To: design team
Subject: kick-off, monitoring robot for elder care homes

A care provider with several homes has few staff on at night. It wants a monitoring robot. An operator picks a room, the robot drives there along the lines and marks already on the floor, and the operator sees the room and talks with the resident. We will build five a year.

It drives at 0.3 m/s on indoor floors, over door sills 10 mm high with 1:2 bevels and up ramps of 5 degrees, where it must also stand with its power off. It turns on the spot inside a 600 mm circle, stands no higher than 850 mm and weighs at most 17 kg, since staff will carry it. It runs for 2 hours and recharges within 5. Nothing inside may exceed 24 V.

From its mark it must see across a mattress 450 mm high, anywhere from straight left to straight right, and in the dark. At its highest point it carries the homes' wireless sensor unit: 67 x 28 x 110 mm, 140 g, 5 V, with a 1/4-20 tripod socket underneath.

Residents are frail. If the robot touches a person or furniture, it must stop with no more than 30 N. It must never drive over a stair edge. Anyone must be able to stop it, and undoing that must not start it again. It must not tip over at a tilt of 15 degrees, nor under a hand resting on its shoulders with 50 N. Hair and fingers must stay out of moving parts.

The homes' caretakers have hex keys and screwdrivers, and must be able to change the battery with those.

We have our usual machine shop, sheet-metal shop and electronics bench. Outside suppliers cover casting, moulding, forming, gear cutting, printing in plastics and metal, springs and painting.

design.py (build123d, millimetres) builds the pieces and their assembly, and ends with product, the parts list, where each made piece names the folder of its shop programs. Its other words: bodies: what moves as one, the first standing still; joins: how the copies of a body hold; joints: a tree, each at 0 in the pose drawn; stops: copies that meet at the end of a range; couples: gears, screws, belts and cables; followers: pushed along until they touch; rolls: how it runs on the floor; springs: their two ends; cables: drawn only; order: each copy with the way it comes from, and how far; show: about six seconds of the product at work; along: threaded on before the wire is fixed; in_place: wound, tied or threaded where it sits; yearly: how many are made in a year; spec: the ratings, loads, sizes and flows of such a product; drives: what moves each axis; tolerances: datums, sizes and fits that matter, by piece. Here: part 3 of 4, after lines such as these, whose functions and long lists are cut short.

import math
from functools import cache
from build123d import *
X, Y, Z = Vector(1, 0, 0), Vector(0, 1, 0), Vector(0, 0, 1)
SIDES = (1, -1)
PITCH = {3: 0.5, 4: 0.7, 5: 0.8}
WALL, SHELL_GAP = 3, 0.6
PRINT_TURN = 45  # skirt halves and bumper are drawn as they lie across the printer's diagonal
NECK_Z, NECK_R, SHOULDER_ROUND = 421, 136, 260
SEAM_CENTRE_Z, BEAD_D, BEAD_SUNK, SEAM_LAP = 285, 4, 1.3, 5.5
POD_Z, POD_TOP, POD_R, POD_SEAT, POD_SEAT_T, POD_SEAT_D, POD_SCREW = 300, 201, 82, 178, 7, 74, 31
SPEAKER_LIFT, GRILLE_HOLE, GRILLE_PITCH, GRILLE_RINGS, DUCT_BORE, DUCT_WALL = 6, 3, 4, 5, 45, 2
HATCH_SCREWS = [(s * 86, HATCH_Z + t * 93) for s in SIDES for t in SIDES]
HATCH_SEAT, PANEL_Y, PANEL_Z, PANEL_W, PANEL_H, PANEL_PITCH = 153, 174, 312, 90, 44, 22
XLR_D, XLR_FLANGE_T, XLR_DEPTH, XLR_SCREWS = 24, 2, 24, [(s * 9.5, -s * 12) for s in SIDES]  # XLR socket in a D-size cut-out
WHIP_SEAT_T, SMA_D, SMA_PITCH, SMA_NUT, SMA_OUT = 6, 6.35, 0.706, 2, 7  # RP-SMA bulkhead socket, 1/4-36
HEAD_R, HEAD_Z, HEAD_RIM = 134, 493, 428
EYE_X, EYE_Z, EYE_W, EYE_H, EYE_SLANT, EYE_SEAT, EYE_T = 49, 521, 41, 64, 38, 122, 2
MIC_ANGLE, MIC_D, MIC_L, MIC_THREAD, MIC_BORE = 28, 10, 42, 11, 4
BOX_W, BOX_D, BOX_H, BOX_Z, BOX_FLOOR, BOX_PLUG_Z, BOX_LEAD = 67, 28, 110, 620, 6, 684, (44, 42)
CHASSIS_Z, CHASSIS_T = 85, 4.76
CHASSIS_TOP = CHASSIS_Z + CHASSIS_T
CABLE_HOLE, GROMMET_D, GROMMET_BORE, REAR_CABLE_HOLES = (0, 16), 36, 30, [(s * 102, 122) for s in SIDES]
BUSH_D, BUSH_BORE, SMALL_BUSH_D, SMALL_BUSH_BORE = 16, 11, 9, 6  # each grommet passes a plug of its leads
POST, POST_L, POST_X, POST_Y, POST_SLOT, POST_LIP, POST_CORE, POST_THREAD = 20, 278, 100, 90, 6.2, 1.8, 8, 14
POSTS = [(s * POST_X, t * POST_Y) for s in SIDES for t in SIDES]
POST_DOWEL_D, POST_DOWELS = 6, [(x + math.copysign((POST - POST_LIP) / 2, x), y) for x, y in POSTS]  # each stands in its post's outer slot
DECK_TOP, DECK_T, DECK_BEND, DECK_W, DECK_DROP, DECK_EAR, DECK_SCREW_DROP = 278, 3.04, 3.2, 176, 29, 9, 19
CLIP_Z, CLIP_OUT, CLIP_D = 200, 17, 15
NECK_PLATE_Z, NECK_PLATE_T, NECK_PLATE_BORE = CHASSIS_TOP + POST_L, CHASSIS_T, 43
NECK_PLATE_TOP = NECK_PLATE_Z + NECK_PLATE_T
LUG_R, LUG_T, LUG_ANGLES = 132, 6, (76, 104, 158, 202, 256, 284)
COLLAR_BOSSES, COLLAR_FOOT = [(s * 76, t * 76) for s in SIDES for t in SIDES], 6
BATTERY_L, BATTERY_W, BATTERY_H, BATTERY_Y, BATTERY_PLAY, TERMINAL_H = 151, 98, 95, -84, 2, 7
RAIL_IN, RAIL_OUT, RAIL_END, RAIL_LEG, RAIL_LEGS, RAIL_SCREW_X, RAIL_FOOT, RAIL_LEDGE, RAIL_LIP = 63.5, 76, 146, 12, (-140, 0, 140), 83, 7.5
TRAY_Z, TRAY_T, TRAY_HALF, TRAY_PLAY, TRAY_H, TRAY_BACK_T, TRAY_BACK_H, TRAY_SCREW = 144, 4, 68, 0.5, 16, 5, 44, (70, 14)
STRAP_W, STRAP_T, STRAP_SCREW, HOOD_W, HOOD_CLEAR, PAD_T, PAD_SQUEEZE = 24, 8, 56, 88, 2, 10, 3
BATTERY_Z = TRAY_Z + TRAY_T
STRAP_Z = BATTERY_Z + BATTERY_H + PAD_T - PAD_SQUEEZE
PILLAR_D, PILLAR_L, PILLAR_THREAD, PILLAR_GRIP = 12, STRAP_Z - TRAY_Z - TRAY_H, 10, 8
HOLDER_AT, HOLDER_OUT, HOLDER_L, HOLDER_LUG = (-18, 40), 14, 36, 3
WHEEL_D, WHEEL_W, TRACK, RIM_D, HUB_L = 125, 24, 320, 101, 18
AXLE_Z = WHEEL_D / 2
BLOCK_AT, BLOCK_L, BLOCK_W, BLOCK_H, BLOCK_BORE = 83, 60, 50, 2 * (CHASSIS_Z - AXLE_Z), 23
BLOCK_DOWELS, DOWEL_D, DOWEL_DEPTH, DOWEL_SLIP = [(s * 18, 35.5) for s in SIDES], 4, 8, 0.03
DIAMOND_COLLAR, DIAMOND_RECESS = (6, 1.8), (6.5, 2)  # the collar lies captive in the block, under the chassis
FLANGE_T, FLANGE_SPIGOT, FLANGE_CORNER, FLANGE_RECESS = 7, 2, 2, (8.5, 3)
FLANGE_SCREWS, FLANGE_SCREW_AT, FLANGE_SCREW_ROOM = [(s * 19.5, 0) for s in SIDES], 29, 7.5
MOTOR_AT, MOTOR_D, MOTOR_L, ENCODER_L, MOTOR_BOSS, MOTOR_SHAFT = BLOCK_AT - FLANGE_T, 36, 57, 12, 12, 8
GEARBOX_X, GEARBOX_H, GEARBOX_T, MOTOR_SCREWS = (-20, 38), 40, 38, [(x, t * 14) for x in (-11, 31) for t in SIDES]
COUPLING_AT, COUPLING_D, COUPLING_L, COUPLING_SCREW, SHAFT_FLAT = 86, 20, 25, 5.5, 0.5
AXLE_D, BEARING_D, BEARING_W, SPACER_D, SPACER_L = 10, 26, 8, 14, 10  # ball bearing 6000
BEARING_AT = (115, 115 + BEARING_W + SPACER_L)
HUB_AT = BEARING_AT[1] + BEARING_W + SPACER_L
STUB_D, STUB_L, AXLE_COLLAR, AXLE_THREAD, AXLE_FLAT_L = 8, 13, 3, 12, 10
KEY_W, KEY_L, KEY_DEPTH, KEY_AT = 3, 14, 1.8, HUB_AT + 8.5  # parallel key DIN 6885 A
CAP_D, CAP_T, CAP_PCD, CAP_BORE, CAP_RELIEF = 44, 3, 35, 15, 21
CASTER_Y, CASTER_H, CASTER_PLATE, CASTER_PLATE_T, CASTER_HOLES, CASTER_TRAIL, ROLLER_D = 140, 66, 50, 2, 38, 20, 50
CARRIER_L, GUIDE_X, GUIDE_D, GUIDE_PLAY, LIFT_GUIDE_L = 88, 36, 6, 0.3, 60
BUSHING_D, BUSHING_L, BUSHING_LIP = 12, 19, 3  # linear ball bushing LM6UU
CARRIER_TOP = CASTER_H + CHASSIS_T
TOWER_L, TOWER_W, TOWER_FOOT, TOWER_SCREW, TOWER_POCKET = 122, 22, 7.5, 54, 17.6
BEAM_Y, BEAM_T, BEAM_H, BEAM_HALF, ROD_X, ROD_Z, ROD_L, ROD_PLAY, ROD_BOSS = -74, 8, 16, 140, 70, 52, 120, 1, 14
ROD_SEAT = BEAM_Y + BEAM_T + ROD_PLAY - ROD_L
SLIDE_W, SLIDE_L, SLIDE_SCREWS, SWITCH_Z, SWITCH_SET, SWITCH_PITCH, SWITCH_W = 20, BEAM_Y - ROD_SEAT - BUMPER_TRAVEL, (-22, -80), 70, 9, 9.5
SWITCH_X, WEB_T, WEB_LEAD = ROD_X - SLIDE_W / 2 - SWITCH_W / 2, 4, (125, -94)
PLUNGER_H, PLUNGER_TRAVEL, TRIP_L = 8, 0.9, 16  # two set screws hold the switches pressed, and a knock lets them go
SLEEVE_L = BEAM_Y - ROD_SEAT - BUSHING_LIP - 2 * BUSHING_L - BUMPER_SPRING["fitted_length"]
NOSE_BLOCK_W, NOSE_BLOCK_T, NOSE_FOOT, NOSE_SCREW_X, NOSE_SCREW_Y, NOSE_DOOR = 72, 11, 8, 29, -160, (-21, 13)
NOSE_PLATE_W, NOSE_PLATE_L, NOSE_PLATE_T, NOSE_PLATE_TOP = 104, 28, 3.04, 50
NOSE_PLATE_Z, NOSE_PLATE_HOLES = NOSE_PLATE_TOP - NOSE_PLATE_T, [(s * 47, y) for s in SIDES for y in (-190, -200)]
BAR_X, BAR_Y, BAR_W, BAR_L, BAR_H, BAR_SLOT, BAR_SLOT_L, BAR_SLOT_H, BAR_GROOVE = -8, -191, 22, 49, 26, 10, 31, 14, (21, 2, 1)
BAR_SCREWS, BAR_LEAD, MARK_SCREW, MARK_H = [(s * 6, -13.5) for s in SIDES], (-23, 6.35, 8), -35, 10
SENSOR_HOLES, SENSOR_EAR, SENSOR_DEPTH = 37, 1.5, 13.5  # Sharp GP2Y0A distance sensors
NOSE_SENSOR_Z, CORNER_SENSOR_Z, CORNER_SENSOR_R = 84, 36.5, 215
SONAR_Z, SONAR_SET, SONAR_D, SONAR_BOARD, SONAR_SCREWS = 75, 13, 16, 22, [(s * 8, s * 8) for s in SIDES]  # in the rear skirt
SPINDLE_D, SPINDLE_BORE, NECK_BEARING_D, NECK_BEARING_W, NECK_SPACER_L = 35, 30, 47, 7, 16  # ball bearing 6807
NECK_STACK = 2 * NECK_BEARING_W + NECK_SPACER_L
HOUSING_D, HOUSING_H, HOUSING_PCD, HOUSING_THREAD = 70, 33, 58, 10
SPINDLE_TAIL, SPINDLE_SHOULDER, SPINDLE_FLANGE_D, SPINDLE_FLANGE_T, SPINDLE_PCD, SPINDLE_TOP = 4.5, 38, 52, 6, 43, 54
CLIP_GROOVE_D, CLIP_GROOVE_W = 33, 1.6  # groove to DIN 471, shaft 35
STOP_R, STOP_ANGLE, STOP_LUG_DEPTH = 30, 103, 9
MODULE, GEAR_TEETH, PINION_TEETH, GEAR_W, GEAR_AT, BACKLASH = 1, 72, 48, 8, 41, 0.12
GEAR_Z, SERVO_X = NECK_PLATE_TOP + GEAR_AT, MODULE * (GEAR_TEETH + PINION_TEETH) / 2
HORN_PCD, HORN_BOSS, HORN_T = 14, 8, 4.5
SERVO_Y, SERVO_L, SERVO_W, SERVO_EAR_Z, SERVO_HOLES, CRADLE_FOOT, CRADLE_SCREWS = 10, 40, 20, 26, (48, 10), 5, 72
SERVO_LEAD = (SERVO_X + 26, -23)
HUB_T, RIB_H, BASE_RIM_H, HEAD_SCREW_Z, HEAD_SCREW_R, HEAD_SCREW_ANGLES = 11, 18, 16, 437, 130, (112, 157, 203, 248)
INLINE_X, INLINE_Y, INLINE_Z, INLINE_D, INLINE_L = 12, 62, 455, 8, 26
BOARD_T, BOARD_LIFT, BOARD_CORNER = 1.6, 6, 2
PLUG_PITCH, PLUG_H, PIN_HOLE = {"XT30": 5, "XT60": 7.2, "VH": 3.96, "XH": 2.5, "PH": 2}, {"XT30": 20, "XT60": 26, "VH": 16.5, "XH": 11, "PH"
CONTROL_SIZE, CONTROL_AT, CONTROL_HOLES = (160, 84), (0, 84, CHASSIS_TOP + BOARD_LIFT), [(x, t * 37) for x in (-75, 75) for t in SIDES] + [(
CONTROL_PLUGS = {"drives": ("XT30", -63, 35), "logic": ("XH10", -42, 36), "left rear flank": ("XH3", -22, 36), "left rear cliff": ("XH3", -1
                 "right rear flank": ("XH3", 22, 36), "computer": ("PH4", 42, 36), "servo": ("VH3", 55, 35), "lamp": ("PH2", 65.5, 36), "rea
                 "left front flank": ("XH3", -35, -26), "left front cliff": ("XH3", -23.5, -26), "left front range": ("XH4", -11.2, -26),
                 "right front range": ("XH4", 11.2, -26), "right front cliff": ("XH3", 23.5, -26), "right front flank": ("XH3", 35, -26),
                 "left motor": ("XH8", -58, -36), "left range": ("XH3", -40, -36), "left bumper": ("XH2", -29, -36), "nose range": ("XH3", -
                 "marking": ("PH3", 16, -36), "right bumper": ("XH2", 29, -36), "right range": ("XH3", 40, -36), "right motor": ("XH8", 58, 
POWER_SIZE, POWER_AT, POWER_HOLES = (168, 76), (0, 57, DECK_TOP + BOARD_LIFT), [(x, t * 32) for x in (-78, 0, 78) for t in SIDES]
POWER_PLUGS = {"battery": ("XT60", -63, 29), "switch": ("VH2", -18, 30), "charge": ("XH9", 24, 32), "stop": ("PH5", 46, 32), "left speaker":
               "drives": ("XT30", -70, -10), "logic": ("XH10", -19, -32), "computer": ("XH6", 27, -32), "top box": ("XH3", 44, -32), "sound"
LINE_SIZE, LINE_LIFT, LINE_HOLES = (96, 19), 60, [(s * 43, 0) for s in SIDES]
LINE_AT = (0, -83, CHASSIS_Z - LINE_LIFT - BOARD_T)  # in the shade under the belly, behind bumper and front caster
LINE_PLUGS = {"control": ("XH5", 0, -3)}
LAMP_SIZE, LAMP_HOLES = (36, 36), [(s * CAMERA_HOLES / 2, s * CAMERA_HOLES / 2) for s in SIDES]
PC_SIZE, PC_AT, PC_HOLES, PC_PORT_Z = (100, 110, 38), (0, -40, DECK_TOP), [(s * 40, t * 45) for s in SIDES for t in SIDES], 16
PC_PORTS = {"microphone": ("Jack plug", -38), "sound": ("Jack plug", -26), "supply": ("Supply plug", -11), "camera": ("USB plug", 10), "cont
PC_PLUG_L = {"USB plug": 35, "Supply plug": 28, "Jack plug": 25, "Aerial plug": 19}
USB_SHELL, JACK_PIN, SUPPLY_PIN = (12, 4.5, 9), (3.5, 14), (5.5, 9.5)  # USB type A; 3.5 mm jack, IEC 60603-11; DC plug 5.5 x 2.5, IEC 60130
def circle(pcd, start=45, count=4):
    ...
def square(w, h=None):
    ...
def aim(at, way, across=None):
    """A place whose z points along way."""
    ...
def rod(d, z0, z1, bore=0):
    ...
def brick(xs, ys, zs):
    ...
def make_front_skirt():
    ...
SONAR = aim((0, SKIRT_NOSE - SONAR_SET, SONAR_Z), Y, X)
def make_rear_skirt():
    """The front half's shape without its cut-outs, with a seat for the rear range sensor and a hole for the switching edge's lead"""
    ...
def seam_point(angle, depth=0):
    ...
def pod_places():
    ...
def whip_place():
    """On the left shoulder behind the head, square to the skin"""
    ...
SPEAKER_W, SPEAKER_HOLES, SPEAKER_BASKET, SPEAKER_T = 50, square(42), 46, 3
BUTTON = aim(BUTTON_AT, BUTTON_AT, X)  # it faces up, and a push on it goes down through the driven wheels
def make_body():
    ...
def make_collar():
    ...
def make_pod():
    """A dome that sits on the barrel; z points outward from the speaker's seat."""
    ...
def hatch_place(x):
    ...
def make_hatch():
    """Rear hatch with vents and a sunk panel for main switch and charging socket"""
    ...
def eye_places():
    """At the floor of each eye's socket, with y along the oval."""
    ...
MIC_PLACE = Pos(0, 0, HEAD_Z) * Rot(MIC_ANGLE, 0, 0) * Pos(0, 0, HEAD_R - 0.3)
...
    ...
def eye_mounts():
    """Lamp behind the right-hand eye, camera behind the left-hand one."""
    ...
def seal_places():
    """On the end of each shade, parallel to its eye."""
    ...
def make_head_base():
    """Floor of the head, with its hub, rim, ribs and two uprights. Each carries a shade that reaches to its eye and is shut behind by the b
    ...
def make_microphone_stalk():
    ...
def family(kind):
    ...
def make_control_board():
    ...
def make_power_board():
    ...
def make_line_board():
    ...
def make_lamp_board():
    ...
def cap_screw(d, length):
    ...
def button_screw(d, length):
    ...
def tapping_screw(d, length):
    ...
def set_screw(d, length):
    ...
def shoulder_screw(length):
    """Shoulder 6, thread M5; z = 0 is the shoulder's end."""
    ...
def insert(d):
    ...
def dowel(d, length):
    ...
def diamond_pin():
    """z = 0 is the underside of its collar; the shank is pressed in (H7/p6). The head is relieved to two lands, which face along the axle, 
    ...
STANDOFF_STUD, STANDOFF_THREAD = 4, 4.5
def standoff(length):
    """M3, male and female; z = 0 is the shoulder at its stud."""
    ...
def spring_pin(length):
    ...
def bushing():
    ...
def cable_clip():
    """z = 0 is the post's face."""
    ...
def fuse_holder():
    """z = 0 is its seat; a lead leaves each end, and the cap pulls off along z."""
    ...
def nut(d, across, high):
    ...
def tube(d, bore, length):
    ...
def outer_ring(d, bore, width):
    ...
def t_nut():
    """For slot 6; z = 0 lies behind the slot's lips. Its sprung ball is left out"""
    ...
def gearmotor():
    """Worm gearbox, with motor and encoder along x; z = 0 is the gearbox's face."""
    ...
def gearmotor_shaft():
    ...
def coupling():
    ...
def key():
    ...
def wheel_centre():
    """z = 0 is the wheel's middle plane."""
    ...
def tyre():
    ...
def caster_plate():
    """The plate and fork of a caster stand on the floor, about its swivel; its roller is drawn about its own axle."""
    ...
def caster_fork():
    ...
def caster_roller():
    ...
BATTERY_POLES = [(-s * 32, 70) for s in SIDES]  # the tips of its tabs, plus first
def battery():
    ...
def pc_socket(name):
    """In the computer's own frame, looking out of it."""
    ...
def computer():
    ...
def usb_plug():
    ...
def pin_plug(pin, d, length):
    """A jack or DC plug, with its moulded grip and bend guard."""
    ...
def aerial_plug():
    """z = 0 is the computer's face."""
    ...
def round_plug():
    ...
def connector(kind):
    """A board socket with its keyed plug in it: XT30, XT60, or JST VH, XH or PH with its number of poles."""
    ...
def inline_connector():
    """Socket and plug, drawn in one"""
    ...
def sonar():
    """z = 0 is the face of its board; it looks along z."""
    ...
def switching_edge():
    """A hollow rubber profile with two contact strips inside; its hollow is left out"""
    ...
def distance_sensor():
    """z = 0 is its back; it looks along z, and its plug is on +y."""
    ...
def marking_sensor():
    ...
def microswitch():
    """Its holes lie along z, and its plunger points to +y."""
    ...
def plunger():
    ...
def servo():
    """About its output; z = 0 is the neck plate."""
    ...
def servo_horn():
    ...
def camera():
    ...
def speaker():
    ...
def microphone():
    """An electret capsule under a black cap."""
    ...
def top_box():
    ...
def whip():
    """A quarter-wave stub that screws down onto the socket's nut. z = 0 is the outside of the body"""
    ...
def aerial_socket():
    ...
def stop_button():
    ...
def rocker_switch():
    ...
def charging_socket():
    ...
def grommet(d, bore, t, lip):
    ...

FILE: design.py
@cache
def bead():
    with BuildPart() as cord:
        with BuildLine():
            path = Spline([seam_point(a, BEAD_SUNK) for a in (-179.7, *range(-174, 175, 6), 179.7)])
        with BuildSketch(Plane(path @ 0, z_dir=path % 0)):
            Circle(BEAD_D / 2)
        sweep(is_frenet=True)
    return cord.part


@cache
def circlip():
    return rod(38.8, 0, 1.5, CLIP_GROOVE_D) - brick((-1.5, 1.5), (0, 25), (0, 2))


# ---- Where every copy sits. Of a pair, the first is at +x, the right as seen from the front ----

def down_from(spots, z):
    return [Pos(x, y, z) for x, y in spots]


def up_from(spots, z):
    return [Pos(x, y, z) * Rot(180, 0, 0) for x, y in spots]


def on_axles(*inner):
    return [aim((0, 0, AXLE_Z), s * X, s * Y) * place for s in SIDES for place in inner]


def on_motors(*inner):
    """Both motors point to the rear, so the left one is turned half round its axle."""
    return [axle * Rot(0, 0, 90 - 90 * s) * place for s, axle in zip(SIDES, on_axles(Location())) for place in inner]


def on_each(frames, *inner):
    return [frame * place for frame in frames for place in inner]


COMPUTER = Pos(*PC_AT)
SPEAKERS = on_each(pod_places(), Pos(0, 0, SPEAKER_LIFT))
CASTERS = [Pos(0, -CASTER_Y), Pos(0, CASTER_Y)]
GUIDES = [Pos(s * ROD_X, BEAM_Y, ROD_Z) for s in SIDES]
SWITCHES = [aim((s * SWITCH_X, BEAM_Y - SWITCH_SET, SWITCH_Z), -s * X, s * Z) for s in SIDES]
BORES = on_each(GUIDES, aim((0, -BUSHING_LIP, 0), -Y))
TRIPS = [aim((s * SWITCH_X, BEAM_Y + BEAM_T, SWITCH_Z), Y) for s in SIDES]
LIFT_PINS = down_from(on_board((0, CASTER_Y), CARRIER_TAPS[5]), CARRIER_TOP)
NOSE_SENSOR = aim((0, NOSE_FRONT, NOSE_SENSOR_Z), -Y, X)
MARKING_SENSOR = Pos(BAR_X, BAR_Y + MARK_SCREW, NOSE_PLATE_TOP + BAR_SLOT_H)
NECK, PINION = Pos(0, 0, NECK_PLATE_TOP), Pos(SERVO_X, 0, GEAR_Z) * Rot(0, 0, 180 / PINION_TEETH)
LAMP, CAMERA = eye_mounts()
BOX_PLUG = aim((BOX_W / 2, 0, BOX_PLUG_Z), X)
FLIP = Rot(180, 0, 0)
HATCH_SEATS = [aim((x, HATCH_SEAT, z), Y) for x, z in HATCH_SCREWS]
DECK_SCREWS = [aim((x, math.copysign(DECK_HALF, y), DECK_TOP - DECK_SCREW_DROP), Y * y, Z.cross(Y * y)) for x, y in POSTS]
CLIPS = [aim((s * POST_X, DECK_HALF, CLIP_Z), Y, s * X) for s in SIDES]
HOLDER = Pos(*HOLDER_AT, TRAY_Z + TRAY_H) * Rot(0, 0, 180)
TRAY_SCREWS = [aim((s * TRAY_SCREW[0], RAIL_END, TRAY_Z + TRAY_SCREW[1]), Y) for s in SIDES]
XLR = hatch_place(PANEL_PITCH)
PLUGS = {(board, name): (kind, Pos(*at) * Pos(x, y, BOARD_T)) for board, at, plugs in (("Control", CONTROL_AT, CONTROL_PLUGS), ("Power", POWER_AT, POWER_PLUGS), ("Line", LINE_AT, LINE_PLUGS)) for name, (kind, x, y) in plugs.items()}
PLUGS["Lamp", "control"] = ("XH2", LAMP * Rot(0, 180, 0))


def plug_piece(kind):
    return f"Plug {kind}"


places = {
    "Chassis": [Pos(0, 0, CHASSIS_Z)],
    "Grommet": [Pos(*CABLE_HOLE, CHASSIS_Z)],
    "Rear grommet": down_from(REAR_CABLE_HOLES, CHASSIS_Z),
    "Small grommet": [BOX_GROMMET],

    "Neck grommet": [Pos(*SERVO_LEAD, NECK_PLATE_Z)],
    "Drive block": on_axles(Pos(0, 0, BLOCK_AT)),
    "Drive dowel": down_from(DRIVE_DOWELS[::2], CHASSIS_Z - DOWEL_DEPTH),
    "Diamond pin": down_from(DRIVE_DOWELS[1::2], CHASSIS_Z - DIAMOND_RECESS[1]),
    "Drive screw": down_from(DRIVE_SCREWS, CHASSIS_TOP),
    "Axle": on_axles(Pos(0, 0, BEARING_AT[0])),
    "Axle bearing inner ring": on_axles(*[Pos(0, 0, z) for z in BEARING_AT]),
    "Axle bearing outer ring": on_axles(*[Pos(0, 0, z) for z in BEARING_AT]),
    "Axle spacer": on_axles(*[Pos(0, 0, z + BEARING_W) for z in BEARING_AT]),
    "Bearing cap": on_axles(Pos(0, 0, BLOCK_AT + BLOCK_L)),
    "Cap screw": on_axles(*down_from(circle(CAP_PCD), BLOCK_AT + BLOCK_L + CAP_T)),
    "Motor flange": on_motors(Pos(0, 0, MOTOR_AT)),
    "Flange screw": on_axles(*down_from(FLANGE_SCREWS, BLOCK_AT + FLANGE_SCREW_AT)),
    "Gearmotor": on_motors(Pos(0, 0, MOTOR_AT)),
    "Gearmotor shaft": on_axles(Pos(0, 0, MOTOR_AT)),
    "Motor screw": on_motors(*down_from(MOTOR_SCREWS, BLOCK_AT - FLANGE_RECESS[1])),
    "Coupling": on_axles(Pos(0, 0, COUPLING_AT)),
    "Set screw": on_axles(*[aim((0, d / 2 - SHAFT_FLAT + 6, z), Y) for d, z in zip((MOTOR_SHAFT, STUB_D), SET_SCREW_AT)]),
    "Key": on_axles(Pos(0, AXLE_D / 2 - KEY_DEPTH, KEY_AT)),
    "Wheel centre": on_axles(Pos(0, 0, TRACK / 2)),
    "Tyre": on_axles(Pos(0, 0, TRACK / 2)),
    "Wheel washer": on_axles(Pos(0, 0, HUB_AT + HUB_L)),
    "Wheel screw": on_axles(Pos(0, 0, HUB_AT + HUB_L + 1.5)),
    "Caster plate": CASTERS,
    "Caster fork": CASTERS,
    "Caster roller": on_each(CASTERS, aim((0, CASTER_TRAIL, ROLLER_D / 2), X)),
    "Caster block": [Pos(0, -CASTER_Y, CASTER_H)],
    "Front caster screw": up_from(caster_holes(-CASTER_Y), CASTER_H - CASTER_PLATE_T),
    "Rear caster screw": up_from(caster_holes(CASTER_Y), CASTER_H - CASTER_PLATE_T),
    "Caster carrier": [Pos(0, CASTER_Y, CASTER_H)],
    "Spring tower": [Pos(0, CASTER_Y, CHASSIS_TOP)],
    "Tower screw": down_from(TOWER_HOLES, CHASSIS_TOP + TOWER_FOOT),
    "Caster spring": [Pos(0, CASTER_Y, CARRIER_TOP)],
    "Caster bushing": on_each(LIFT_PINS, *[Pos(0, 0, LIFT_GUIDE_L - k * BUSHING_L) for k in (2, 1)]),
    "Caster guide pin": LIFT_PINS,
    "Guide pin nut": on_each(LIFT_PINS, Pos(0, 0, -CHASSIS_T) * FLIP),
    "Bumper": [Rot(0, 0, -PRINT_TURN)],
    "Bumper insert": [aim((s * ROD_X, ROD_SEAT, ROD_Z), Y) for s in SIDES],
    "Bumper rod": [aim((s * ROD_X, ROD_SEAT, ROD_Z), Y) for s in SIDES],
    "Bumper spring": [aim((s * ROD_X, ROD_SEAT, ROD_Z), Y) for s in SIDES],
    "Bumper guide": GUIDES,
    "Bumper bushing": on_each(BORES, Location(), Pos(0, 0, BUSHING_L + SLEEVE_L)),
    "Guide sleeve": on_each(BORES, Pos(0, 0, BUSHING_L)),
    "Trip insert": TRIPS,
    "Trip screw": on_each(TRIPS, Pos(0, 0, TRIP_L + PLUNGER_H - SWITCH_SET - BEAM_T)),
    "Trip nut": TRIPS,
    "Guide insert": down_from(SLIDE_HOLES, CHASSIS_Z),
    "Guide screw": down_from(SLIDE_HOLES, CHASSIS_TOP),
    "Bumper switch": SWITCHES,
    "Switch plunger": SWITCHES,
    "Switch screw": on_each(SWITCHES, *down_from([(s * SWITCH_PITCH / 2, 0) for s in SIDES], SWITCH_W / 2)),
    "Corner range sensor": corner_sensor_places(),
    "Corner sensor screw": on_each(corner_sensor_places(), *up_from(SENSOR_SCREWS, 0)),
    "Front range sensor": front_sonar_places(),
    "Front sensor screw": on_each(front_sonar_places(), *up_from(SONAR_SCREWS, -BOARD_T)),
    "Cliff sensor": cliff_places(),
    "Cliff sensor screw": on_each(cliff_places(), *down_from(SENSOR_SCREWS, SENSOR_EAR)),
    "Nose block": [Location()],
    "Nose block screw": down_from(NOSE_HOLES, CHASSIS_TOP + NOSE_FOOT),
    "Nose insert": down_from(NOSE_PLATE_HOLES, NOSE_PLATE_Z),
    "Nose plate": [Pos(0, 0, NOSE_PLATE_Z)],
    "Nose plate screw": down_from(NOSE_PLATE_HOLES, NOSE_PLATE_TOP),
    "Nose bar": [Pos(BAR_X, BAR_Y, NOSE_PLATE_TOP)],
    "Nose bar screw": up_from(BAR_HOLES, NOSE_PLATE_Z),
    "Marking sensor": [MARKING_SENSOR],
    "Marking sensor screw": [MARKING_SENSOR * Pos(0, 0, -MARK_H) * FLIP],
    "Nose range sensor": [NOSE_SENSOR],
    "Nose sensor screw": on_each([NOSE_SENSOR], *down_from(SENSOR_SCREWS, SENSOR_EAR)),
    "Line board": [Pos(*LINE_AT)],
    "Line board spacer": up_from(on_board(LINE_AT, LINE_HOLES), CHASSIS_Z),
    "Line board screw": up_from(on_board(LINE_AT, LINE_HOLES), LINE_AT[2]),
    "Battery rail": [Pos(0, 0, CHASSIS_TOP) * Rot(0, 0, 90 - 90 * s) for s in SIDES],
    "Rail screw": down_from(RAIL_HOLES, CHASSIS_TOP + RAIL_FOOT),
    "Rail insert": TRAY_SCREWS,
    "Battery tray": [Pos(0, 0, TRAY_Z)],
    "Tray screw": on_each(TRAY_SCREWS, Pos(0, 0, TRAY_BACK_T)),
    "Battery": [Pos(0, BATTERY_Y, BATTERY_Z)],
    "Battery pad": [Pos(0, BATTERY_Y, STRAP_Z - PAD_T)],
    "Battery pillar": down_from(STRAP_HOLES, TRAY_Z + TRAY_H),
    "Pillar screw": up_from(STRAP_HOLES, TRAY_Z + TRAY_H - PILLAR_GRIP),
    "Battery strap": [Pos(0, BATTERY_Y, STRAP_Z)],
    "Strap screw": down_from(STRAP_HOLES, STRAP_Z + STRAP_T),
    "Holder insert": [HOLDER],
    "Holder screw": [HOLDER * Pos(0, 0, HOLDER_LUG)],
    "Control board": [Pos(*CONTROL_AT)],
    "Control board spacer": down_from(on_board(CONTROL_AT, CONTROL_HOLES), CHASSIS_TOP),
    "Control board screw": down_from(on_board(CONTROL_AT, CONTROL_HOLES), CONTROL_AT[2] + BOARD_T),
    "Post": down_from(POSTS, CHASSIS_TOP),
    "Post dowel": down_from(POST_DOWELS, CHASSIS_Z),
    "Rest pin": [aim((x, y - math.copysign(POST_CORE / 2, y), CHASSIS_TOP + REST_PIN_AT), Y * y) for x, y in POSTS],
    "Post foot screw": up_from(POSTS, CHASSIS_Z),
    "Post top screw": down_from(POSTS, NECK_PLATE_TOP),
    "Slot nut": on_each([*DECK_SCREWS, *CLIPS], Pos(0, 0, -POST_LIP)),
    "Cable clip": CLIPS,
    "Fuse holder": [HOLDER],
    "Clip screw": on_each(CLIPS, Pos(0, 0, DECK_T)),
    "Deck screw": on_each(DECK_SCREWS, Pos(0, 0, DECK_T)),
    "Deck": [Pos(0, 0, DECK_TOP)],
    "Computer": [COMPUTER],
    "Computer screw": up_from(on_board(PC_AT, PC_HOLES), DECK_TOP - DECK_T),
    **{plug: [COMPUTER * pc_socket(name) for name, (other, _) in PC_PORTS.items() if other == plug] for plug, _ in PC_PORTS.values()},
    "Aerial plug": [COMPUTER * pc_socket("aerial")],
    "Power board": [Pos(*POWER_AT)],
    "Power board spacer": down_from(DECK_TAPS, DECK_TOP),
    "Power board screw": down_from(DECK_TAPS, POWER_AT[2] + BOARD_T),
    **{plug_piece(kind): [place for other, place in PLUGS.values() if other == kind] for kind, _ in PLUGS.values()},
    "Neck plate": [Pos(0, 0, NECK_PLATE_Z)],
    "Neck housing": [NECK],
    "Housing screw": up_from(circle(HOUSING_PCD), NECK_PLATE_Z),
    "Stop pin": down_from(STOP_PINS, NECK_PLATE_TOP - SPINDLE_TAIL),
    "Neck bearing inner ring": [NECK * Pos(0, 0, z) for z in (NECK_STACK - NECK_BEARING_W, 0)],
    "Neck bearing outer ring": [NECK * Pos(0, 0, z) for z in (NECK_STACK - NECK_BEARING_W, 0)],
    "Neck spacer": [NECK * Pos(0, 0, NECK_BEARING_W)],
    "Spindle spacer": [NECK * Pos(0, 0, NECK_BEARING_W)],
    "Spindle": [NECK],
    "Circlip": [NECK * Pos(0, 0, -1.55)],
    "Stop lug": [NECK * aim((0, STOP_LUG_DEPTH - SPINDLE_FLANGE_D / 2, STOP_LUG_Z), -Y)],
    "Neck gear": [Pos(0, 0, GEAR_Z)],
    "Servo cradle": [NECK * Pos(SERVO_X, SERVO_Y)],
    "Cradle screw": down_from(CRADLE_HOLES, NECK_PLATE_TOP + CRADLE_FOOT),
    "Servo": [NECK * Pos(SERVO_X, 0)],
    "Servo screw": down_from(on_board((SERVO_X, SERVO_Y), square(*SERVO_HOLES[::-1])), NECK_PLATE_TOP + SERVO_EAR_Z + 2.5),
    "Servo horn": [PINION],
    "Pinion": [PINION],
    "Pinion screw": on_each([PINION], *down_from(circle(HORN_PCD), GEAR_W)),
    "Front skirt": [Rot(0, 0, -PRINT_TURN)],
    "Rear skirt": [Rot(0, 0, 180 - PRINT_TURN)],
    "Skirt insert": up_from(SKIRT_SCREWS, CHASSIS_TOP),
    "Skirt screw": up_from(SKIRT_SCREWS, CHASSIS_Z),
    "Rear range sensor": [SONAR],
    "Rear sensor screw": on_each([SONAR], *up_from(SONAR_SCREWS, -BOARD_T)),
    "Switching edge": [Location()],
    "Body": [Location()],
    "Body screw": down_from(LUG_HOLES, NECK_PLATE_TOP + LUG_T),
    "Speaker": SPEAKERS,
    "Speaker screw": on_each(SPEAKERS, *down_from(SPEAKER_HOLES, SPEAKER_T)),
    "Pod": pod_places(),
    "Pod insert": on_each(pod_places(), *up_from([(s * POD_SCREW, 0) for s in SIDES], 0)),
    "Pod screw": on_each(pod_places(), *up_from([(s * POD_SCREW, 0) for s in SIDES], -POD_SEAT_T)),
    "Whip": [whip_place()],
    "Aerial socket": [whip_place()],
    "Whip nut": [whip_place()],
    "Hatch": [Location()],
    "Hatch insert": HATCH_SEATS,
    "Hatch screw": on_each(HATCH_SEATS, Pos(0, 0, WALL)),
    "Stop button": [BUTTON],
    "Stop button nut": [BUTTON * Pos(0, 0, -WALL) * FLIP],
    "Main switch": [hatch_place(-PANEL_PITCH)],
    "Charging socket": [XLR],
    "Socket screw": on_each([XLR], *down_from(XLR_SCREWS, XLR_FLANGE_T)),
    "Collar": [Location()],
    "Collar screw": down_from(COLLAR_BOSSES, NECK_PLATE_TOP + COLLAR_FOOT),
    "Chest bead": [Location()],
    "Felt ring": [Pos(0, 0, NECK_Z)],
    "Head base": [Location()],
    "Hub screw": down_from(circle(SPINDLE_PCD), GEAR_Z + GEAR_W + HUB_T),
    "Head insert": head_screw_places(),
    "Head screw": on_each(head_screw_places(), Pos(0, 0, WALL)),
    "Camera": [CAMERA],
    "Head connector": inline_places(),
    "Lamp board": [LAMP],
    "Eye mount screw": on_each(eye_mounts(), *up_from(LAMP_HOLES, 0)),
    "Eye seal": seal_places(),
    "Head": [Location()],
    "Eye": on_each(eye_places(), Pos(0, 0, -EYE_T)),
    "Microphone stalk": [MIC_PLACE],
    "Microphone nut": [MIC_PLACE * Pos(0, 0, -5) * FLIP],
    "Microphone": [MIC_PLACE * Pos(0, 0, MIC_L)],
    "Top box": [Pos(0, 0, BOX_Z)],
    "Tripod screw": [Pos(0, 0, BOX_Z - BOX_FLOOR) * FLIP],
    "Top box plug": [BOX_PLUG],
}

if __name__ == "__main__":
    assembly = Compound(children=[
        *[at * make_chassis() for at in places["Chassis"]],  # Chassis
        *[at * grommet(GROMMET_D, GROMMET_BORE, CHASSIS_T, 2) for at in places["Grommet"]],  # Grommet
        *[at * grommet(BUSH_D, BUSH_BORE, CHASSIS_T, 1.2) for at in places["Rear grommet"]],  # Rear grommet
        *[at * grommet(SMALL_BUSH_D, SMALL_BUSH_BORE, WALL, 1.5) for at in places["Small grommet"]],  # Small grommet
        *[at * grommet(BUSH_D, BUSH_BORE, NECK_PLATE_T, 1.2) for at in places["Neck grommet"]],  # Neck grommet
        *[at * make_drive_block() for at in places["Drive block"]],  # Drive block
        *[at * dowel(DOWEL_D, 12) for at in places["Drive dowel"]],  # Drive dowel
        *[at * diamond_pin() for at in places["Diamond pin"]],  # Diamond pin
        *[at * cap_screw(5, 14) for at in places["Drive screw"]],  # Drive screw
        *[at * make_axle() for at in places["Axle"]],  # Axle
        *[at * tube(15.1, AXLE_D, BEARING_W) for at in places["Axle bearing inner ring"]],  # Axle bearing inner ring
        *[at * outer_ring(BEARING_D, 15.6, BEARING_W) for at in places["Axle bearing outer ring"]],  # Axle bearing outer ring
        *[at * make_axle_spacer() for at in places["Axle spacer"]],  # Axle spacer
        *[at * make_bearing_cap() for at in places["Bearing cap"]],  # Bearing cap
        *[at * button_screw(3, 10) for at in places["Cap screw"]],  # Cap screw
        *[at * make_motor_flange() for at in places["Motor flange"]],  # Motor flange
        *[at * cap_screw(4, 35) for at in places["Flange screw"]],  # Flange screw
        *[at * gearmotor() for at in places["Gearmotor"]],  # Gearmotor
        *[at * gearmotor_shaft() for at in places["Gearmotor shaft"]],  # Gearmotor shaft
        *[at * button_screw(4, 10) for at in places["Motor screw"]],  # Motor screw
        *[at * coupling() for at in places["Coupling"]],  # Coupling
        *[at * set_screw(4, 6) for at in places["Set screw"]],  # Set screw
        *[at * key() for at in places["Key"]],  # Key
        *[at * wheel_centre() for at in places["Wheel centre"]],  # Wheel centre
        *[at * tyre() for at in places["Tyre"]],  # Tyre
        *[at * tube(15, 4.3, 1.5) for at in places["Wheel washer"]],  # Wheel washer
        *[at * button_screw(4, 12) for at in places["Wheel screw"]],  # Wheel screw
        *[at * caster_plate() for at in places["Caster plate"]],  # Caster plate
        *[at * caster_fork() for at in places["Caster fork"]],  # Caster fork
        *[at * caster_roller() for at in places["Caster roller"]],  # Caster roller
        *[at * make_caster_block() for at in places["Caster block"]],  # Caster block
        *[at * button_screw(4, 25) for at in places["Front caster screw"]],  # Front caster screw
        *[at * button_screw(4, 6) for at in places["Rear caster screw"]],  # Rear caster screw
        *[at * make_carrier() for at in places["Caster carrier"]],  # Caster carrier
        *[at * make_spring_tower() for at in places["Spring tower"]],  # Spring tower
        *[at * cap_screw(4, 12) for at in places["Tower screw"]],  # Tower screw
        *[at * make_caster_spring() for at in places["Caster spring"]],  # Caster spring
        *[at * bushing() for at in places["Caster bushing"]],  # Caster bushing
        *[at * nut(5, 8, 4.7) for at in places["Guide pin nut"]],  # Guide pin nut
        *[at * shoulder_screw(LIFT_GUIDE_L) for at in places["Caster guide pin"]],  # Caster guide pin
        *[at * make_bumper() for at in places["Bumper"]],  # Bumper
        *[at * insert(5) for at in places["Bumper insert"]],  # Bumper insert
        *[at * shoulder_screw(ROD_L) for at in places["Bumper rod"]],  # Bumper rod
        *[at * make_bumper_spring() for at in places["Bumper spring"]],  # Bumper spring
        *[at * make_bumper_guide() for at in places["Bumper guide"]],  # Bumper guide
        *[at * insert(4) for at in places["Guide insert"]],  # Guide insert
        *[at * cap_screw(4, 12) for at in places["Guide screw"]],  # Guide screw
        *[at * bushing() for at in places["Bumper bushing"]],  # Bumper bushing
        *[at * make_guide_sleeve() for at in places["Guide sleeve"]],  # Guide sleeve
        *[at * insert(4) for at in places["Trip insert"]],  # Trip insert
        *[at * set_screw(4, TRIP_L) for at in places["Trip screw"]],  # Trip screw
        *[at * nut(4, 7, 3.2) for at in places["Trip nut"]],  # Trip nut
        *[at * microswitch() for at in places["Bumper switch"]],  # Bumper switch
        *[at * plunger() for at in places["Switch plunger"]],  # Switch plunger
        *[at * tapping_screw(2.2, 13) for at in places["Switch screw"]],  # Switch screw
        *[at * distance_sensor() for at in places["Corner range sensor"]],  # Corner range sensor
        *[at * tapping_screw(2.9, 9.5) for at in places["Corner sensor screw"]],  # Corner sensor screw
        *[at * sonar() for at in places["Front range sensor"]],  # Front range sensor
        *[at * tapping_screw(2.9, 9.5) for at in places["Front sensor screw"]],  # Front sensor screw
        *[at * distance_sensor() for at in places["Cliff sensor"]],  # Cliff sensor
        *[at * button_screw(3, 6) for at in places["Cliff sensor screw"]],  # Cliff sensor screw
        *[at * make_nose_block() for at in places["Nose block"]],  # Nose block
        *[at * cap_screw(4, 12) for at in places["Nose block screw"]],  # Nose block screw
        *[at * insert(3) for at in places["Nose insert"]],  # Nose insert
        *[at * make_nose_plate() for at in places["Nose plate"]],  # Nose plate
        *[at * button_screw(3, 8) for at in places["Nose plate screw"]],  # Nose plate screw
        *[at * make_nose_bar() for at in places["Nose bar"]],  # Nose bar
        *[at * button_screw(3, 10) for at in places["Nose bar screw"]],  # Nose bar screw
        *[at * marking_sensor() for at in places["Marking sensor"]],  # Marking sensor
        *[at * button_screw(3, 16) for at in places["Marking sensor screw"]],  # Marking sensor screw
        *[at * distance_sensor() for at in places["Nose range sensor"]],  # Nose range sensor
        *[at * tapping_screw(2.9, 9.5) for at in places["Nose sensor screw"]],  # Nose sensor screw
        *[at * make_line_board() for at in places["Line board"]],  # Line board
        *[at * standoff(LINE_LIFT) for at in places["Line board spacer"]],  # Line board spacer
        *[at * button_screw(3, 5) for at in places["Line board screw"]],  # Line board screw
        *[at * make_battery_rail() for at in places["Battery rail"]],  # Battery rail
        *[at * cap_screw(4, 12) for at in places["Rail screw"]],  # Rail screw
        *[at * insert(4) for at in places["Rail insert"]],  # Rail insert
        *[at * make_tray() for at in places["Battery tray"]],  # Battery tray
        *[at * cap_screw(4, 12) for at in places["Tray screw"]],  # Tray screw
        *[at * battery() for at in places["Battery"]],  # Battery
        *[at * make_battery_pad() for at in places["Battery pad"]],  # Battery pad
        *[at * make_strap() for at in places["Battery strap"]],  # Battery strap
        *[at * cap_screw(4, 16) for at in places["Strap screw"]],  # Strap screw
        *[at * make_pillar() for at in places["Battery pillar"]],  # Battery pillar
        *[at * cap_screw(4, 16) for at in places["Pillar screw"]],  # Pillar screw
        *[at * make_control_board() for at in places["Control board"]],  # Control board
        *[at * standoff(BOARD_LIFT) for at in places["Control board spacer"]],  # Control board spacer
        *[at * button_screw(3, 5) for at in places["Control board screw"]],  # Control board screw
        *[at * make_post() for at in places["Post"]],  # Post
        *[at * dowel(POST_DOWEL_D, 12) for at in places["Post dowel"]],  # Post dowel
        *[at * spring_pin(20) for at in places["Rest pin"]],  # Rest pin
        *[at * cap_screw(5, 16) for at in places["Post foot screw"]],  # Post foot screw
        *[at * cap_screw(5, 16) for at in places["Post top screw"]],  # Post top screw
        *[at * t_nut() for at in places["Slot nut"]],  # Slot nut
        *[at * button_screw(5, 8) for at in places["Deck screw"]],  # Deck screw
        *[at * cable_clip() for at in places["Cable clip"]],  # Cable clip
        *[at * fuse_holder() for at in places["Fuse holder"]],  # Fuse holder
        *[at * insert(4) for at in places["Holder insert"]],  # Holder insert
        *[at * button_screw(4, 10) for at in places["Holder screw"]],  # Holder screw
        *[at * button_screw(5, 8) for at in places["Clip screw"]],  # Clip screw
        *[at * make_deck() for at in places["Deck"]],  # Deck
        *[at * computer() for at in places["Computer"]],  # Computer
        *[at * button_screw(3, 8) for at in places["Computer screw"]],  # Computer screw
        *[at * usb_plug() for at in places["USB plug"]],  # USB plug
        *[at * pin_plug(SUPPLY_PIN, 10, PC_PLUG_L["Supply plug"]) for at in places["Supply plug"]],  # Supply plug
        *[at * pin_plug(JACK_PIN, 8, PC_PLUG_L["Jack plug"]) for at in places["Jack plug"]],  # Jack plug
        *[at * aerial_plug() for at in places["Aerial plug"]],  # Aerial plug
        *[at * make_power_board() for at in places["Power board"]],  # Power board
        *[at * standoff(BOARD_LIFT) for at in places["Power board spacer"]],  # Power board spacer
        *[at * button_screw(3, 5) for at in places["Power board screw"]],  # Power board screw
        *[at * connector("XT30") for at in places["Plug XT30"]],  # Plug XT30
        *[at * connector("XT60") for at in places["Plug XT60"]],  # Plug XT60
        *[at * connector("VH2") for at in places["Plug VH2"]],  # Plug VH2
        *[at * connector("VH3") for at in places["Plug VH3"]],  # Plug VH3
        *[at * connector("XH2") for at in places["Plug XH2"]],  # Plug XH2
        *[at * connector("XH3") for at in places["Plug XH3"]],  # Plug XH3
        *[at * connector("XH4") for at in places["Plug XH4"]],  # Plug XH4
        *[at * connector("XH5") for at in places["Plug XH5"]],  # Plug XH5
        *[at * connector("XH6") for at in places["Plug XH6"]],  # Plug XH6
        *[at * connector("XH8") for at in places["Plug XH8"]],  # Plug XH8
        *[at * connector("XH9") for at in places["Plug XH9"]],  # Plug XH9
        *[at * connector("XH10") for at in places["Plug XH10"]],  # Plug XH10
        *[at * connector("PH2") for at in places["Plug PH2"]],  # Plug PH2
        *[at * connector("PH3") for at in places["Plug PH3"]],  # Plug PH3
        *[at * connector("PH4") for at in places["Plug PH4"]],  # Plug PH4
        *[at * connector("PH5") for at in places["Plug PH5"]],  # Plug PH5
        *[at * make_neck_plate() for at in places["Neck plate"]],  # Neck plate
        *[at * make_neck_housing() for at in places["Neck housing"]],  # Neck housing
        *[at * cap_screw(4, 12) for at in places["Housing screw"]],  # Housing screw
        *[at * spring_pin(45) for at in places["Stop pin"]],  # Stop pin
        *[at * tube(39, SPINDLE_D, NECK_BEARING_W) for at in places["Neck bearing inner ring"]],  # Neck bearing inner ring
        *[at * outer_ring(NECK_BEARING_D, 39.2, NECK_BEARING_W) for at in places["Neck bearing outer ring"]],  # Neck bearing outer ring
        *[at * make_neck_spacer() for at in places["Neck spacer"]],  # Neck spacer
        *[at * make_spindle_spacer() for at in places["Spindle spacer"]],  # Spindle spacer
        *[at * make_spindle() for at in places["Spindle"]],  # Spindle
        *[at * circlip() for at in places["Circlip"]],  # Circlip
        *[at * spring_pin(16) for at in places["Stop lug"]],  # Stop lug
        *[at * make_neck_gear() for at in places["Neck gear"]],  # Neck gear
        *[at * make_servo_cradle() for at in places["Servo cradle"]],  # Servo cradle

        *[at * cap_screw(4, 10) for at in places["Cradle screw"]],  # Cradle screw
        *[at * servo() for at in places["Servo"]],  # Servo
        *[at * tapping_screw(2.9, 13) for at in places["Servo screw"]],  # Servo screw
        *[at * servo_horn() for at in places["Servo horn"]],  # Servo horn
        *[at * make_pinion() for at in places["Pinion"]],  # Pinion
        *[at * cap_screw(3, 12) for at in places["Pinion screw"]],  # Pinion screw
        *[at * make_front_skirt() for at in places["Front skirt"]],  # Front skirt
        *[at * make_rear_skirt() for at in places["Rear skirt"]],  # Rear skirt
        *[at * insert(4) for at in places["Skirt insert"]],  # Skirt insert
        *[at * cap_screw(4, 12) for at in places["Skirt screw"]],  # Skirt screw
        *[at * sonar() for at in places["Rear range sensor"]],  # Rear range sensor
        *[at * tapping_screw(2.9, 9.5) for at in places["Rear sensor screw"]],  # Rear sensor screw
        *[at * switching_edge() for at in places["Switching edge"]],  # Switching edge
        *[at * make_body() for at in places["Body"]],  # Body
        *[at * cap_screw(4, 10) for at in places["Body screw"]],  # Body screw
        *[at * speaker() for at in places["Speaker"]],  # Speaker
        *[at * tapping_screw(2.9, 9.5) for at in places["Speaker screw"]],  # Speaker screw
        *[at * make_pod() for at in places["Pod"]],  # Pod
        *[at * insert(3) for at in places["Pod insert"]],  # Pod insert
        *[at * button_screw(3, 12) for at in places["Pod screw"]],  # Pod screw
        *[at * whip() for at in places["Whip"]],  # Whip
        *[at * aerial_socket() for at in places["Aerial socket"]],  # Aerial socket
        *[at * nut(SMA_D, 8, SMA_NUT) for at in places["Whip nut"]],  # Whip nut
        *[at * make_hatch() for at in places["Hatch"]],  # Hatch
        *[at * insert(4) for at in places["Hatch insert"]],  # Hatch insert
        *[at * button_screw(4, 10) for at in places["Hatch screw"]],  # Hatch screw
        *[at * stop_button() for at in places["Stop button"]],  # Stop button
        *[at * nut(22, 25, 4) for at in places["Stop button nut"]],  # Stop button nut
        *[at * rocker_switch() for at in places["Main switch"]],  # Main switch
        *[at * charging_socket() for at in places["Charging socket"]],  # Charging socket
        *[at * tapping_screw(2.9, 9.5) for at in places["Socket screw"]],  # Socket screw
        *[at * make_collar() for at in places["Collar"]],  # Collar
        *[at * cap_screw(4, 10) for at in places["Collar screw"]],  # Collar screw
        *[at * bead() for at in places["Chest bead"]],  # Chest bead
        *[at * make_felt_ring() for at in places["Felt ring"]],  # Felt ring
        *[at * make_head_base() for at in places["Head base"]],  # Head base
        *[at * cap_screw(4, 25) for at in places["Hub screw"]],  # Hub screw
        *[at * insert(4) for at in places["Head insert"]],  # Head insert
        *[at * button_screw(4, 10) for at in places["Head screw"]],  # Head screw
        *[at * camera() for at in places["Camera"]],  # Camera
        *[at * inline_connector() for at in places["Head connector"]],  # Head connector
        *[at * make_lamp_board() for at in places["Lamp board"]],  # Lamp board
        *[at * tapping_screw(2.2, 9.5) for at in places["Eye mount screw"]],  # Eye mount screw
        *[at * make_eye_seal() for at in places["Eye seal"]],  # Eye seal
        *[at * make_head() for at in places["Head"]],  # Head
        *[at * make_eye() for at in places["Eye"]],  # Eye
        *[at * make_microphone_stalk() for at in places["Microphone stalk"]],  # Microphone stalk
        *[at * nut(8, 13, 4) for at in places["Microphone nut"]],  # Microphone nut
        *[at * microphone() for at in places["Microphone"]],  # Microphone
        *[at * top_box() for at in places["Top box"]],  # Top box
        *[at * cap_screw(6.35, 12.7) for at in places["Tripod screw"]],  # Tripod screw
        *[at * round_plug() for at in places["Top box plug"]],  # Top box plug
    ])


# ---- The product ----

SHEET, BAR, NYLON = "aluminium 5052-H32", "aluminium 6061-T6", "PA12"
GEARMOTOR = "DC worm gear motor, self-locking 90:1, size 555, 12 V 14 W 4500 rpm, with magnetic encoder"
WHEEL = "drive wheel 125 x 24, urethane on aluminium, keyed bore 10"
CASTER = "swivel castor 50 mm with plate and ball race"
SERVO = "geared servo 40 x 20, 5 V, 1.5 N m, 300 degrees, with disc horn"
NECK_BEARING = "ball bearing 6807-2RS, 35 x 47 x 7"
RANGE_SENSOR = "infrared distance sensor GP2Y0A21, 10 to 80 cm, 5 V"
STOP_BUTTON = "latching emergency stop button 22 mm, two break contacts, 24 V 3 A, with ring nut"
BUSHING = "linear ball bushing LM6UU, 6 x 12 x 19"
MICROSWITCH = "subminiature microswitch with pin plunger, 30 V 0.1 A, 0.5 N"
AERIAL_SOCKET = "RP-SMA bulkhead socket with nut, on its lead"
BUSH = "rubber grommet for a 16 mm hole, bore 11, groove 4.8"
RANGE_SONAR = "ultrasonic distance sensor, 60 degree beam, to 2 m, analogue output and trigger input, 5 V"


def made(folder, material, finish, **more):
    return dict(folder=folder, material=material, finish=finish, **more)


def unit(name, finish, material, grams, **more):
    return dict(bought=name, finish=finish, material=material, grams=grams, **more)


def thread(d, start, end, male=False, pitch=None):
    return {"male": male, "d": d, "pitch": pitch or PITCH[d], "from": start, "to": end}


def spacer(length, grams):
    return unit(f"hexagon spacer M3 x {length}, male and female, stud {STANDOFF_STUD}", "brass", "brass C360", grams, threads=[thread(3, (0, 0, 0), (0, 0, -STANDOFF_STUD), male=True), thread(3, (0, 0, length), (0, 0, length - STANDOFF_THREAD))])


def every(*pieces):
    return [f"{piece}-{k + 1}" for piece in pieces for k in range(len(places[piece]))]


def half(k, *pieces):
    """The copies of the first (0) or second (1) of a pair of units."""
    return [copy for piece in pieces for n in [len(places[piece]) // 2] for copy in every(piece)[k * n:(k + 1) * n]]


def plugs_of(board):
    counts, found = {}, []
    for (on, _), (kind, _) in PLUGS.items():
        counts[kind] = counts.get(kind, 0) + 1
        found += [f"{plug_piece(kind)}-{counts[kind]}"] * (on == board)
    return found


def seated(how, pieces, hosts):
    """Joins that share the copies of pieces out evenly among those of hosts."""
    pieces, hosts = (every(x) if isinstance(x, str) else x for x in (pieces, hosts))
    return [[copy, hosts[k * len(hosts) // len(pieces)], how] for k, copy in enumerate(pieces)]


def put(copies, way=None, travel=30):
    copies = copies if isinstance(copies, list) else [copies] if copies[0] == "@" or copies[-1].isdigit() else every(copies)
    return {"put": copies} if way is None else {"put": copies, "from": tuple(way), "travel": travel}


def each(copies, travel=20, sense=1):
    """One step a copy, each along its own axis."""
    copies = every(copies) if isinstance(copies, str) else copies
    return [put([copy], Plane(places[copy.rpartition("-")[0]][int(copy.rpartition("-")[2]) - 1]).z_dir * sense, travel) for copy in copies]


def group(name, steps, way, travel):
    return [{"group": name, "steps": steps}, put("@" + name, way, travel)]


def board_steps(board, way, travel):
    return group(f"{board} board", [put(f"{board} board"), put(plugs_of(board), Y if board == "Lamp" else Z)], way, travel)


def drive_steps(k):
    out, side = X * SIDES[k], ("right", "left")[k]
    inner, outer, spacers, set_screws = (half(k, piece) for piece in ("Axle bearing inner ring", "Axle bearing outer ring", "Axle spacer", "Set screw"))
    axle = [put(half(k, "Axle")), put([inner[0], outer[0]], out, 60), put(spacers[0], out, 50), put([inner[1], outer[1]], out, 40)]
    motor = [put(half(k, "Gearmotor", "Gearmotor shaft")), put(half(k, "Motor flange"), out), put(half(k, "Motor screw"), out), put(half(k, "Coupling"), out), put(set_screws[0], Z)]
    return group(f"{side} drive", [
        put(half(k, "Drive block")), put(half(k, "Drive dowel"), Z), put(half(k, "Diamond pin"), Z), *group(f"{side} axle", axle, out, 60), *group(f"{side} motor", motor, -out, 40), put(half(k, "Flange screw"), out, 90),
        put(half(k, "Bearing cap"), out, 40), put(half(k, "Cap screw"), out), put(set_screws[1], Z), put(spacers[1], out, 40), put(half(k, "Key"), Z),
        put(half(k, "Wheel centre", "Tyre"), out, 40), put(half(k, "Wheel washer"), out), put(half(k, "Wheel screw"), out)], -Z, 60)


def post_steps():
    """Each post gets its pin and its nuts on the bench; their sprung balls keep the nuts where they are set."""
    nuts, steps = every("Slot nut"), []
    clip_nuts = iter(nuts[len(POSTS):])
    for post, pin, nut_above, (_, y) in zip(every("Post"), every("Rest pin"), nuts, POSTS):
        steps += group(post.replace("-", " ").lower(), [put(post), *each([pin]), put(nut_above, Z, 120), *([put(next(clip_nuts), -Z, 120)] if y > 0 else [])], Z, 30)
    return steps


def guide_steps(k):
    rear, front = half(k, "Bumper bushing")
    steps = [put(half(k, "Bumper guide")), put(half(k, "Guide insert"), Z), put(half(k, "Bumper switch", "Switch plunger"), -X * SIDES[k]), put(half(k, "Switch screw"), -X * SIDES[k]),
             *[put(copy, -Y, SLIDE_L) for copy in (rear, *half(k, "Guide sleeve"), front, *half(k, "Bumper spring"))]]
    return group(f"bumper guide {k + 1}", steps, Z, 50)


def skirt_steps(k, name, path, *more):
    return [{"group": name, "steps": [put(name), put(half(k, "Skirt insert"), -Z, 80), *more]}, {"put": ["@" + name], "path": path}]


def pod_steps(k):
    out = X * SIDES[k]
    return [put(half(k, "Speaker"), out), put(half(k, "Speaker screw"), out), *group(f"pod {k + 1}", [put(half(k, "Pod")), put(half(k, "Pod insert"), -out)], out, 40), put(half(k, "Pod screw"), -out)]


def caster(k):
    return half(k, "Caster plate", "Caster fork", "Caster roller")


def wheel_body(k):
    return half(k, "Tyre", "Wheel centre", "Axle", "Axle bearing inner ring", "Axle spacer", "Coupling", "Set screw", "Gearmotor shaft", "Key", "Wheel washer", "Wheel screw")


def lead(d, *corners, finish="black rubber"):
    """A cable along straight runs with bends of over three diameters. A corner is a point of the frame, or (body, point)."""
    bodies, points = zip(*[(c[0], Vector(c[1])) if isinstance(c, tuple) and isinstance(c[0], str) else ("frame", Vector(c)) for c in corners])
    ways = [(b - a).normalized() for a, b in zip(points, points[1:])]
    through = [(bodies[0], points[0], ways[0])]
    for body, point, come, go in zip(bodies[1:], points[1:], ways, ways[1:]):
        reach = 3.3 * d * math.tan(math.radians(come.get_angle(go)) / 2)
        through += [(body, point - come * reach, come), (body, point + go * reach, go)] if reach > 1 else [(body, point, (come + go).normalized())]
    through.append((bodies[-1], points[-1], ways[-1]))
    return {"d": d, "finish": finish, "through": [[body, [round(v, 2) for v in point], [round(v, 4) for v in way]] for body, point, way in through]}


def spot(place, x=0, y=0, z=0):
    return (place * Pos(x, y, z)).position


def plug_end(board, name, height, aside=0):
    """Down from a height into a plug."""
    kind, place = PLUGS[board, name]
    top = spot(place, aside, 0, PLUG_H[family(kind)])
    return [(top.X, top.Y, height), top]


def from_below(x, z, name, height):
    """Back between the two motors, up through the grommet and over to the control board."""
    y = CABLE_HOLE[1] + (69 - z)
    return [(x, y, z), (x, y, height), *plug_end("Control", name, height)]


def from_behind(k, x, y, name, height):
    """Up through a rear grommet and over to the control board."""
    x, y = REAR_CABLE_HOLES[k][0] + SIDES[k] * x, REAR_CABLE_HOLES[k][1] + y
    return [(x, y, 72), (x, y, height), (SIDES[k] * 55, 127.5, height), *plug_end("Control", name, height)]


def above_pc(name, height, reach=11):
    """Down from a height, and round into a plug of the computer."""
    length = PC_PLUG_L["Aerial plug" if name == "aerial" else PC_PORTS[name][0]]
    bend, tail = (spot(COMPUTER * pc_socket(name), z=length + out) for out in (reach, 0))
    return [(bend.X, bend.Y, height), bend, tail]


def down_neck(x, y, top, low):
    """Through the spindle, free to twist between the head and the underside of the neck plate."""
    return [("head", (x, y, top)), ("head", (x, y, HEAD_RIM + 12)), (x, y, NECK_PLATE_Z - 10), (x, y, low)]


def side_leads(k):
    s, side = SIDES[k], ("right", "left")[k]
    sensor, sonar_back, pod, encoder = corner_sensor_places()[k], front_sonar_places()[k], SPEAKERS[k], spot(places["Gearmotor"][k], GEARBOX_X[1] + MOTOR_L + ENCODER_L / 2, 0, 1 - GEARBOX_T / 2 - MOTOR_D / 2)
    front, front_flank, rear, rear_flank = ([spot(cliff_places()[2 * k + n], 0, 12.5, 3), spot(cliff_places()[2 * k + n], 0, 28, 5)] for n in (0, 1, 4, 5))
    web, rise = (s * WEB_LEAD[0], WEB_LEAD[1]), CABLE_HOLE[1] + 10
    return [
        lead(5, encoder, (s * 20, encoder.Y, AXLE_Z), (s * 12, 65, 54), (s * 5, rise, 54), (s * 5, rise, 133), *plug_end("Control", f"{side} motor", 133)),
        lead(2.5, *[("bumper", spot(sensor, 0, *at)) for at in ((12.5, 3), (20.8, 3), (20.8, -30))], ("bumper", (s * 134, -94, 66)), (s * 122, -31, 66), (s * 7, -31, 66), *from_below(s * 7, 66, f"{side} range", 119)),
        lead(2.5, *[("bumper", point) for point in (spot(sonar_back, z=-BOARD_T), spot(sonar_back, z=-12), (s * 130, -188, 36), (*web, 42), (*web, 72))], (s * 114, -29, 72), (s * 10, -29, 72),
             *from_below(s * 10, 72, f"{side} front range", 129)),
        lead(2.5, *front, (s * 88, -135, 79), (s * 88, -34, 78), (s * 4, -34, 78), *from_below(s * 4, 78, f"{side} front cliff", 139)),
        lead(2.5, *front_flank, (s * 120, -30, 78), (s * 8, -30, 78), *from_below(s * 8, 78, f"{side} front flank", 139)),
        lead(2.5, *rear, *from_behind(k, -2.5, 2, f"{side} rear cliff", 125)),
        lead(2.5, *rear_flank, (s * 122, 102, 72), *from_behind(k, 2, -2.5, f"{side} rear flank", 122)),
        lead(2.5, spot(SWITCHES[k], 0, -7), spot(SWITCHES[k], 0, -18), (s * 30, -104, 72), (s * 6, -62, 72), *from_below(s * 6, 72, f"{side} bumper", 124)),
        lead(2.5, spot(pod, z=-18), spot(pod, z=-48), *([(-80, 40, 345), (20, 66, 330)] if s < 0 else [(85, 60, 308)]), *plug_end("Power", f"{side} speaker", 318 if s < 0 else 308))]


def down_post(k, out, back, top, name, low, *by):
    """Down behind a rear post, through its clip, and over to the control board."""
    eye = spot(CLIPS[k], CLIP_OUT + out, 0, CLIP_D / 2 + back)
    return [(eye.X, eye.Y, top), (eye.X, eye.Y, low), *by, *plug_end("Control", name, low)]


def hatch_lead(d, x, depth, rise_x, name, height):
    """With a hanging loop, so that the hatch comes far enough off to reach the plug."""
    start = spot(hatch_place(x), z=-depth)
    y = start.Y - 3.5 * d
    return lead(d, start, (x, y, PANEL_Z), (x, y, 225), (rise_x, 108, 225), (rise_x, 108, height), *plug_end("Power", name, height))


def battery_leads():
    """They come out with the drawer, once their plug is pulled."""
    plus, minus = (Vector(x, BATTERY_Y + y, BATTERY_Z + BATTERY_H + TERMINAL_H / 2) for x, y in BATTERY_POLES)
    fuse_in, fuse_out = (spot(HOLDER, HOLDER_OUT, s * HOLDER_L / 2, 7) for s in SIDES)
    red, black = (plug_end("Power", "battery", 322, s * PLUG_PITCH["XT60"] / 2) for s in SIDES)
    return [
        lead(3, plus, plus + Y * 16, fuse_in - Y * 14, fuse_in, finish="red rubber"),
        lead(3, fuse_out, fuse_out + Y * 16, (red[1].X, 112, 205), (red[1].X, 112, 322), *red, finish="red rubber"),
        lead(3, minus, minus + Y * 24, (black[1].X, 112, minus.Z), (black[1].X, 112, 322), *black)]


def to_inline(k, *corners):
    """With a loop inside the dome, so that the dome lifts clear before the connector is parted."""
    return [("head", point) for point in (*corners, spot(inline_places()[k], z=INLINE_L / 2 + 24), spot(inline_places()[k], z=INLINE_L / 2))]


def from_inline(k):
    return [("head", spot(inline_places()[k], z=z - INLINE_L / 2)) for z in (0, -12)]


PLUNGERS = ("right plunger", "left plunger")

product = {
    "name": "Watch-over robot for care homes",
    "yearly": 5,  # built for the homes of one care provider
    "pieces": {
        "Chassis": made("chassis", SHEET, "aluminium"),
        "Grommet": unit("rubber grommet for a 36 mm hole, bore 30", "black rubber", "rubber", 4),
        "Rear grommet": unit(BUSH, "black rubber", "rubber", 1),
        "Small grommet": unit("rubber grommet for a 9 mm hole, bore 6, groove 3", "black rubber", "rubber", 0.4),
        "Neck grommet": unit(BUSH, "black rubber", "rubber", 1),
        "Drive block": made("drive_block", BAR, "aluminium"),
        "Drive dowel": dict(bought="ISO2338 4x12"),
        "Diamond pin": unit("diamond locating pin with collar 6 x 1.8, hardened and ground, shank 4 p6 x 5, head 4 h6 x 4 with lands of 0.8", "steel", "steel", 1),
        "Drive screw": dict(bought="ISO4762 M5x14"),
        "Axle": made("axle", "stainless steel 303", "stainless steel"),
        "Axle bearing inner ring": dict(bought="BEARING 6000"),
        "Axle bearing outer ring": dict(bought="BEARING 6000"),
        "Axle spacer": made("axle_spacer", BAR, "aluminium"),
        "Bearing cap": made("bearing_cap", BAR, "aluminium"),
        "Cap screw": dict(bought="ISO7380 M3x10"),
        "Motor flange": made("motor_flange", BAR, "aluminium"),
        "Flange screw": dict(bought="ISO4762 M4x35"),
        "Gearmotor": unit(GEARMOTOR, "steel", "steel", 380, threads=[thread(4, (x, y, 0), (x, y, -8)) for x, y in MOTOR_SCREWS]),
        "Gearmotor shaft": unit(GEARMOTOR, "steel", "steel", 15),
        "Motor screw": dict(bought="ISO7380 M4x10"),
        "Coupling": unit("flexible jaw coupling D20 L25, both bores 8, 5 N m", "aluminium", "aluminium", 18, threads=[thread(4, (0, COUPLING_D / 2, z - COUPLING_AT), (0, d / 2, z - COUPLING_AT)) for d, z in zip((MOTOR_SHAFT, STUB_D), SET_SCREW_AT)]),
        "Set screw": dict(bought="ISO4026 M4x6"),
        "Key": unit("parallel key DIN 6885 A 3x3x14", "steel", "steel", 1),
        "Wheel centre": unit(WHEEL, "aluminium", "aluminium", 128),
        "Tyre": unit(WHEEL, "grey rubber", "rubber", 115),
        "Wheel washer": unit("large washer 4.3 x 15 x 1.5", "zinc steel", "steel", 2),
        "Wheel screw": dict(bought="ISO7380 M4x12"),
        "Caster plate": unit(CASTER, "zinc steel", "steel", 70),
        "Caster fork": unit(CASTER, "zinc steel", "steel", 50),
        "Caster roller": unit(CASTER, "grey plastic", "PA6", 38),
        "Caster block": made("caster_block", NYLON, "black plastic"),
        "Front caster screw": dict(bought="ISO7380 M4x25"),
        "Rear caster screw": dict(bought="ISO7380 M4x6"),
        "Caster carrier": made("carrier", SHEET, "aluminium"),
        "Spring tower": made("spring_tower", NYLON, "black plastic"),
        "Tower screw": dict(bought="ISO4762 M4x12"),
        "Caster spring": made("caster_spring", "spring steel", "zinc steel"),
        "Caster bushing": unit(BUSHING, "steel", "steel", 8),
        "Guide pin nut": dict(bought="ISO4032 M5"),
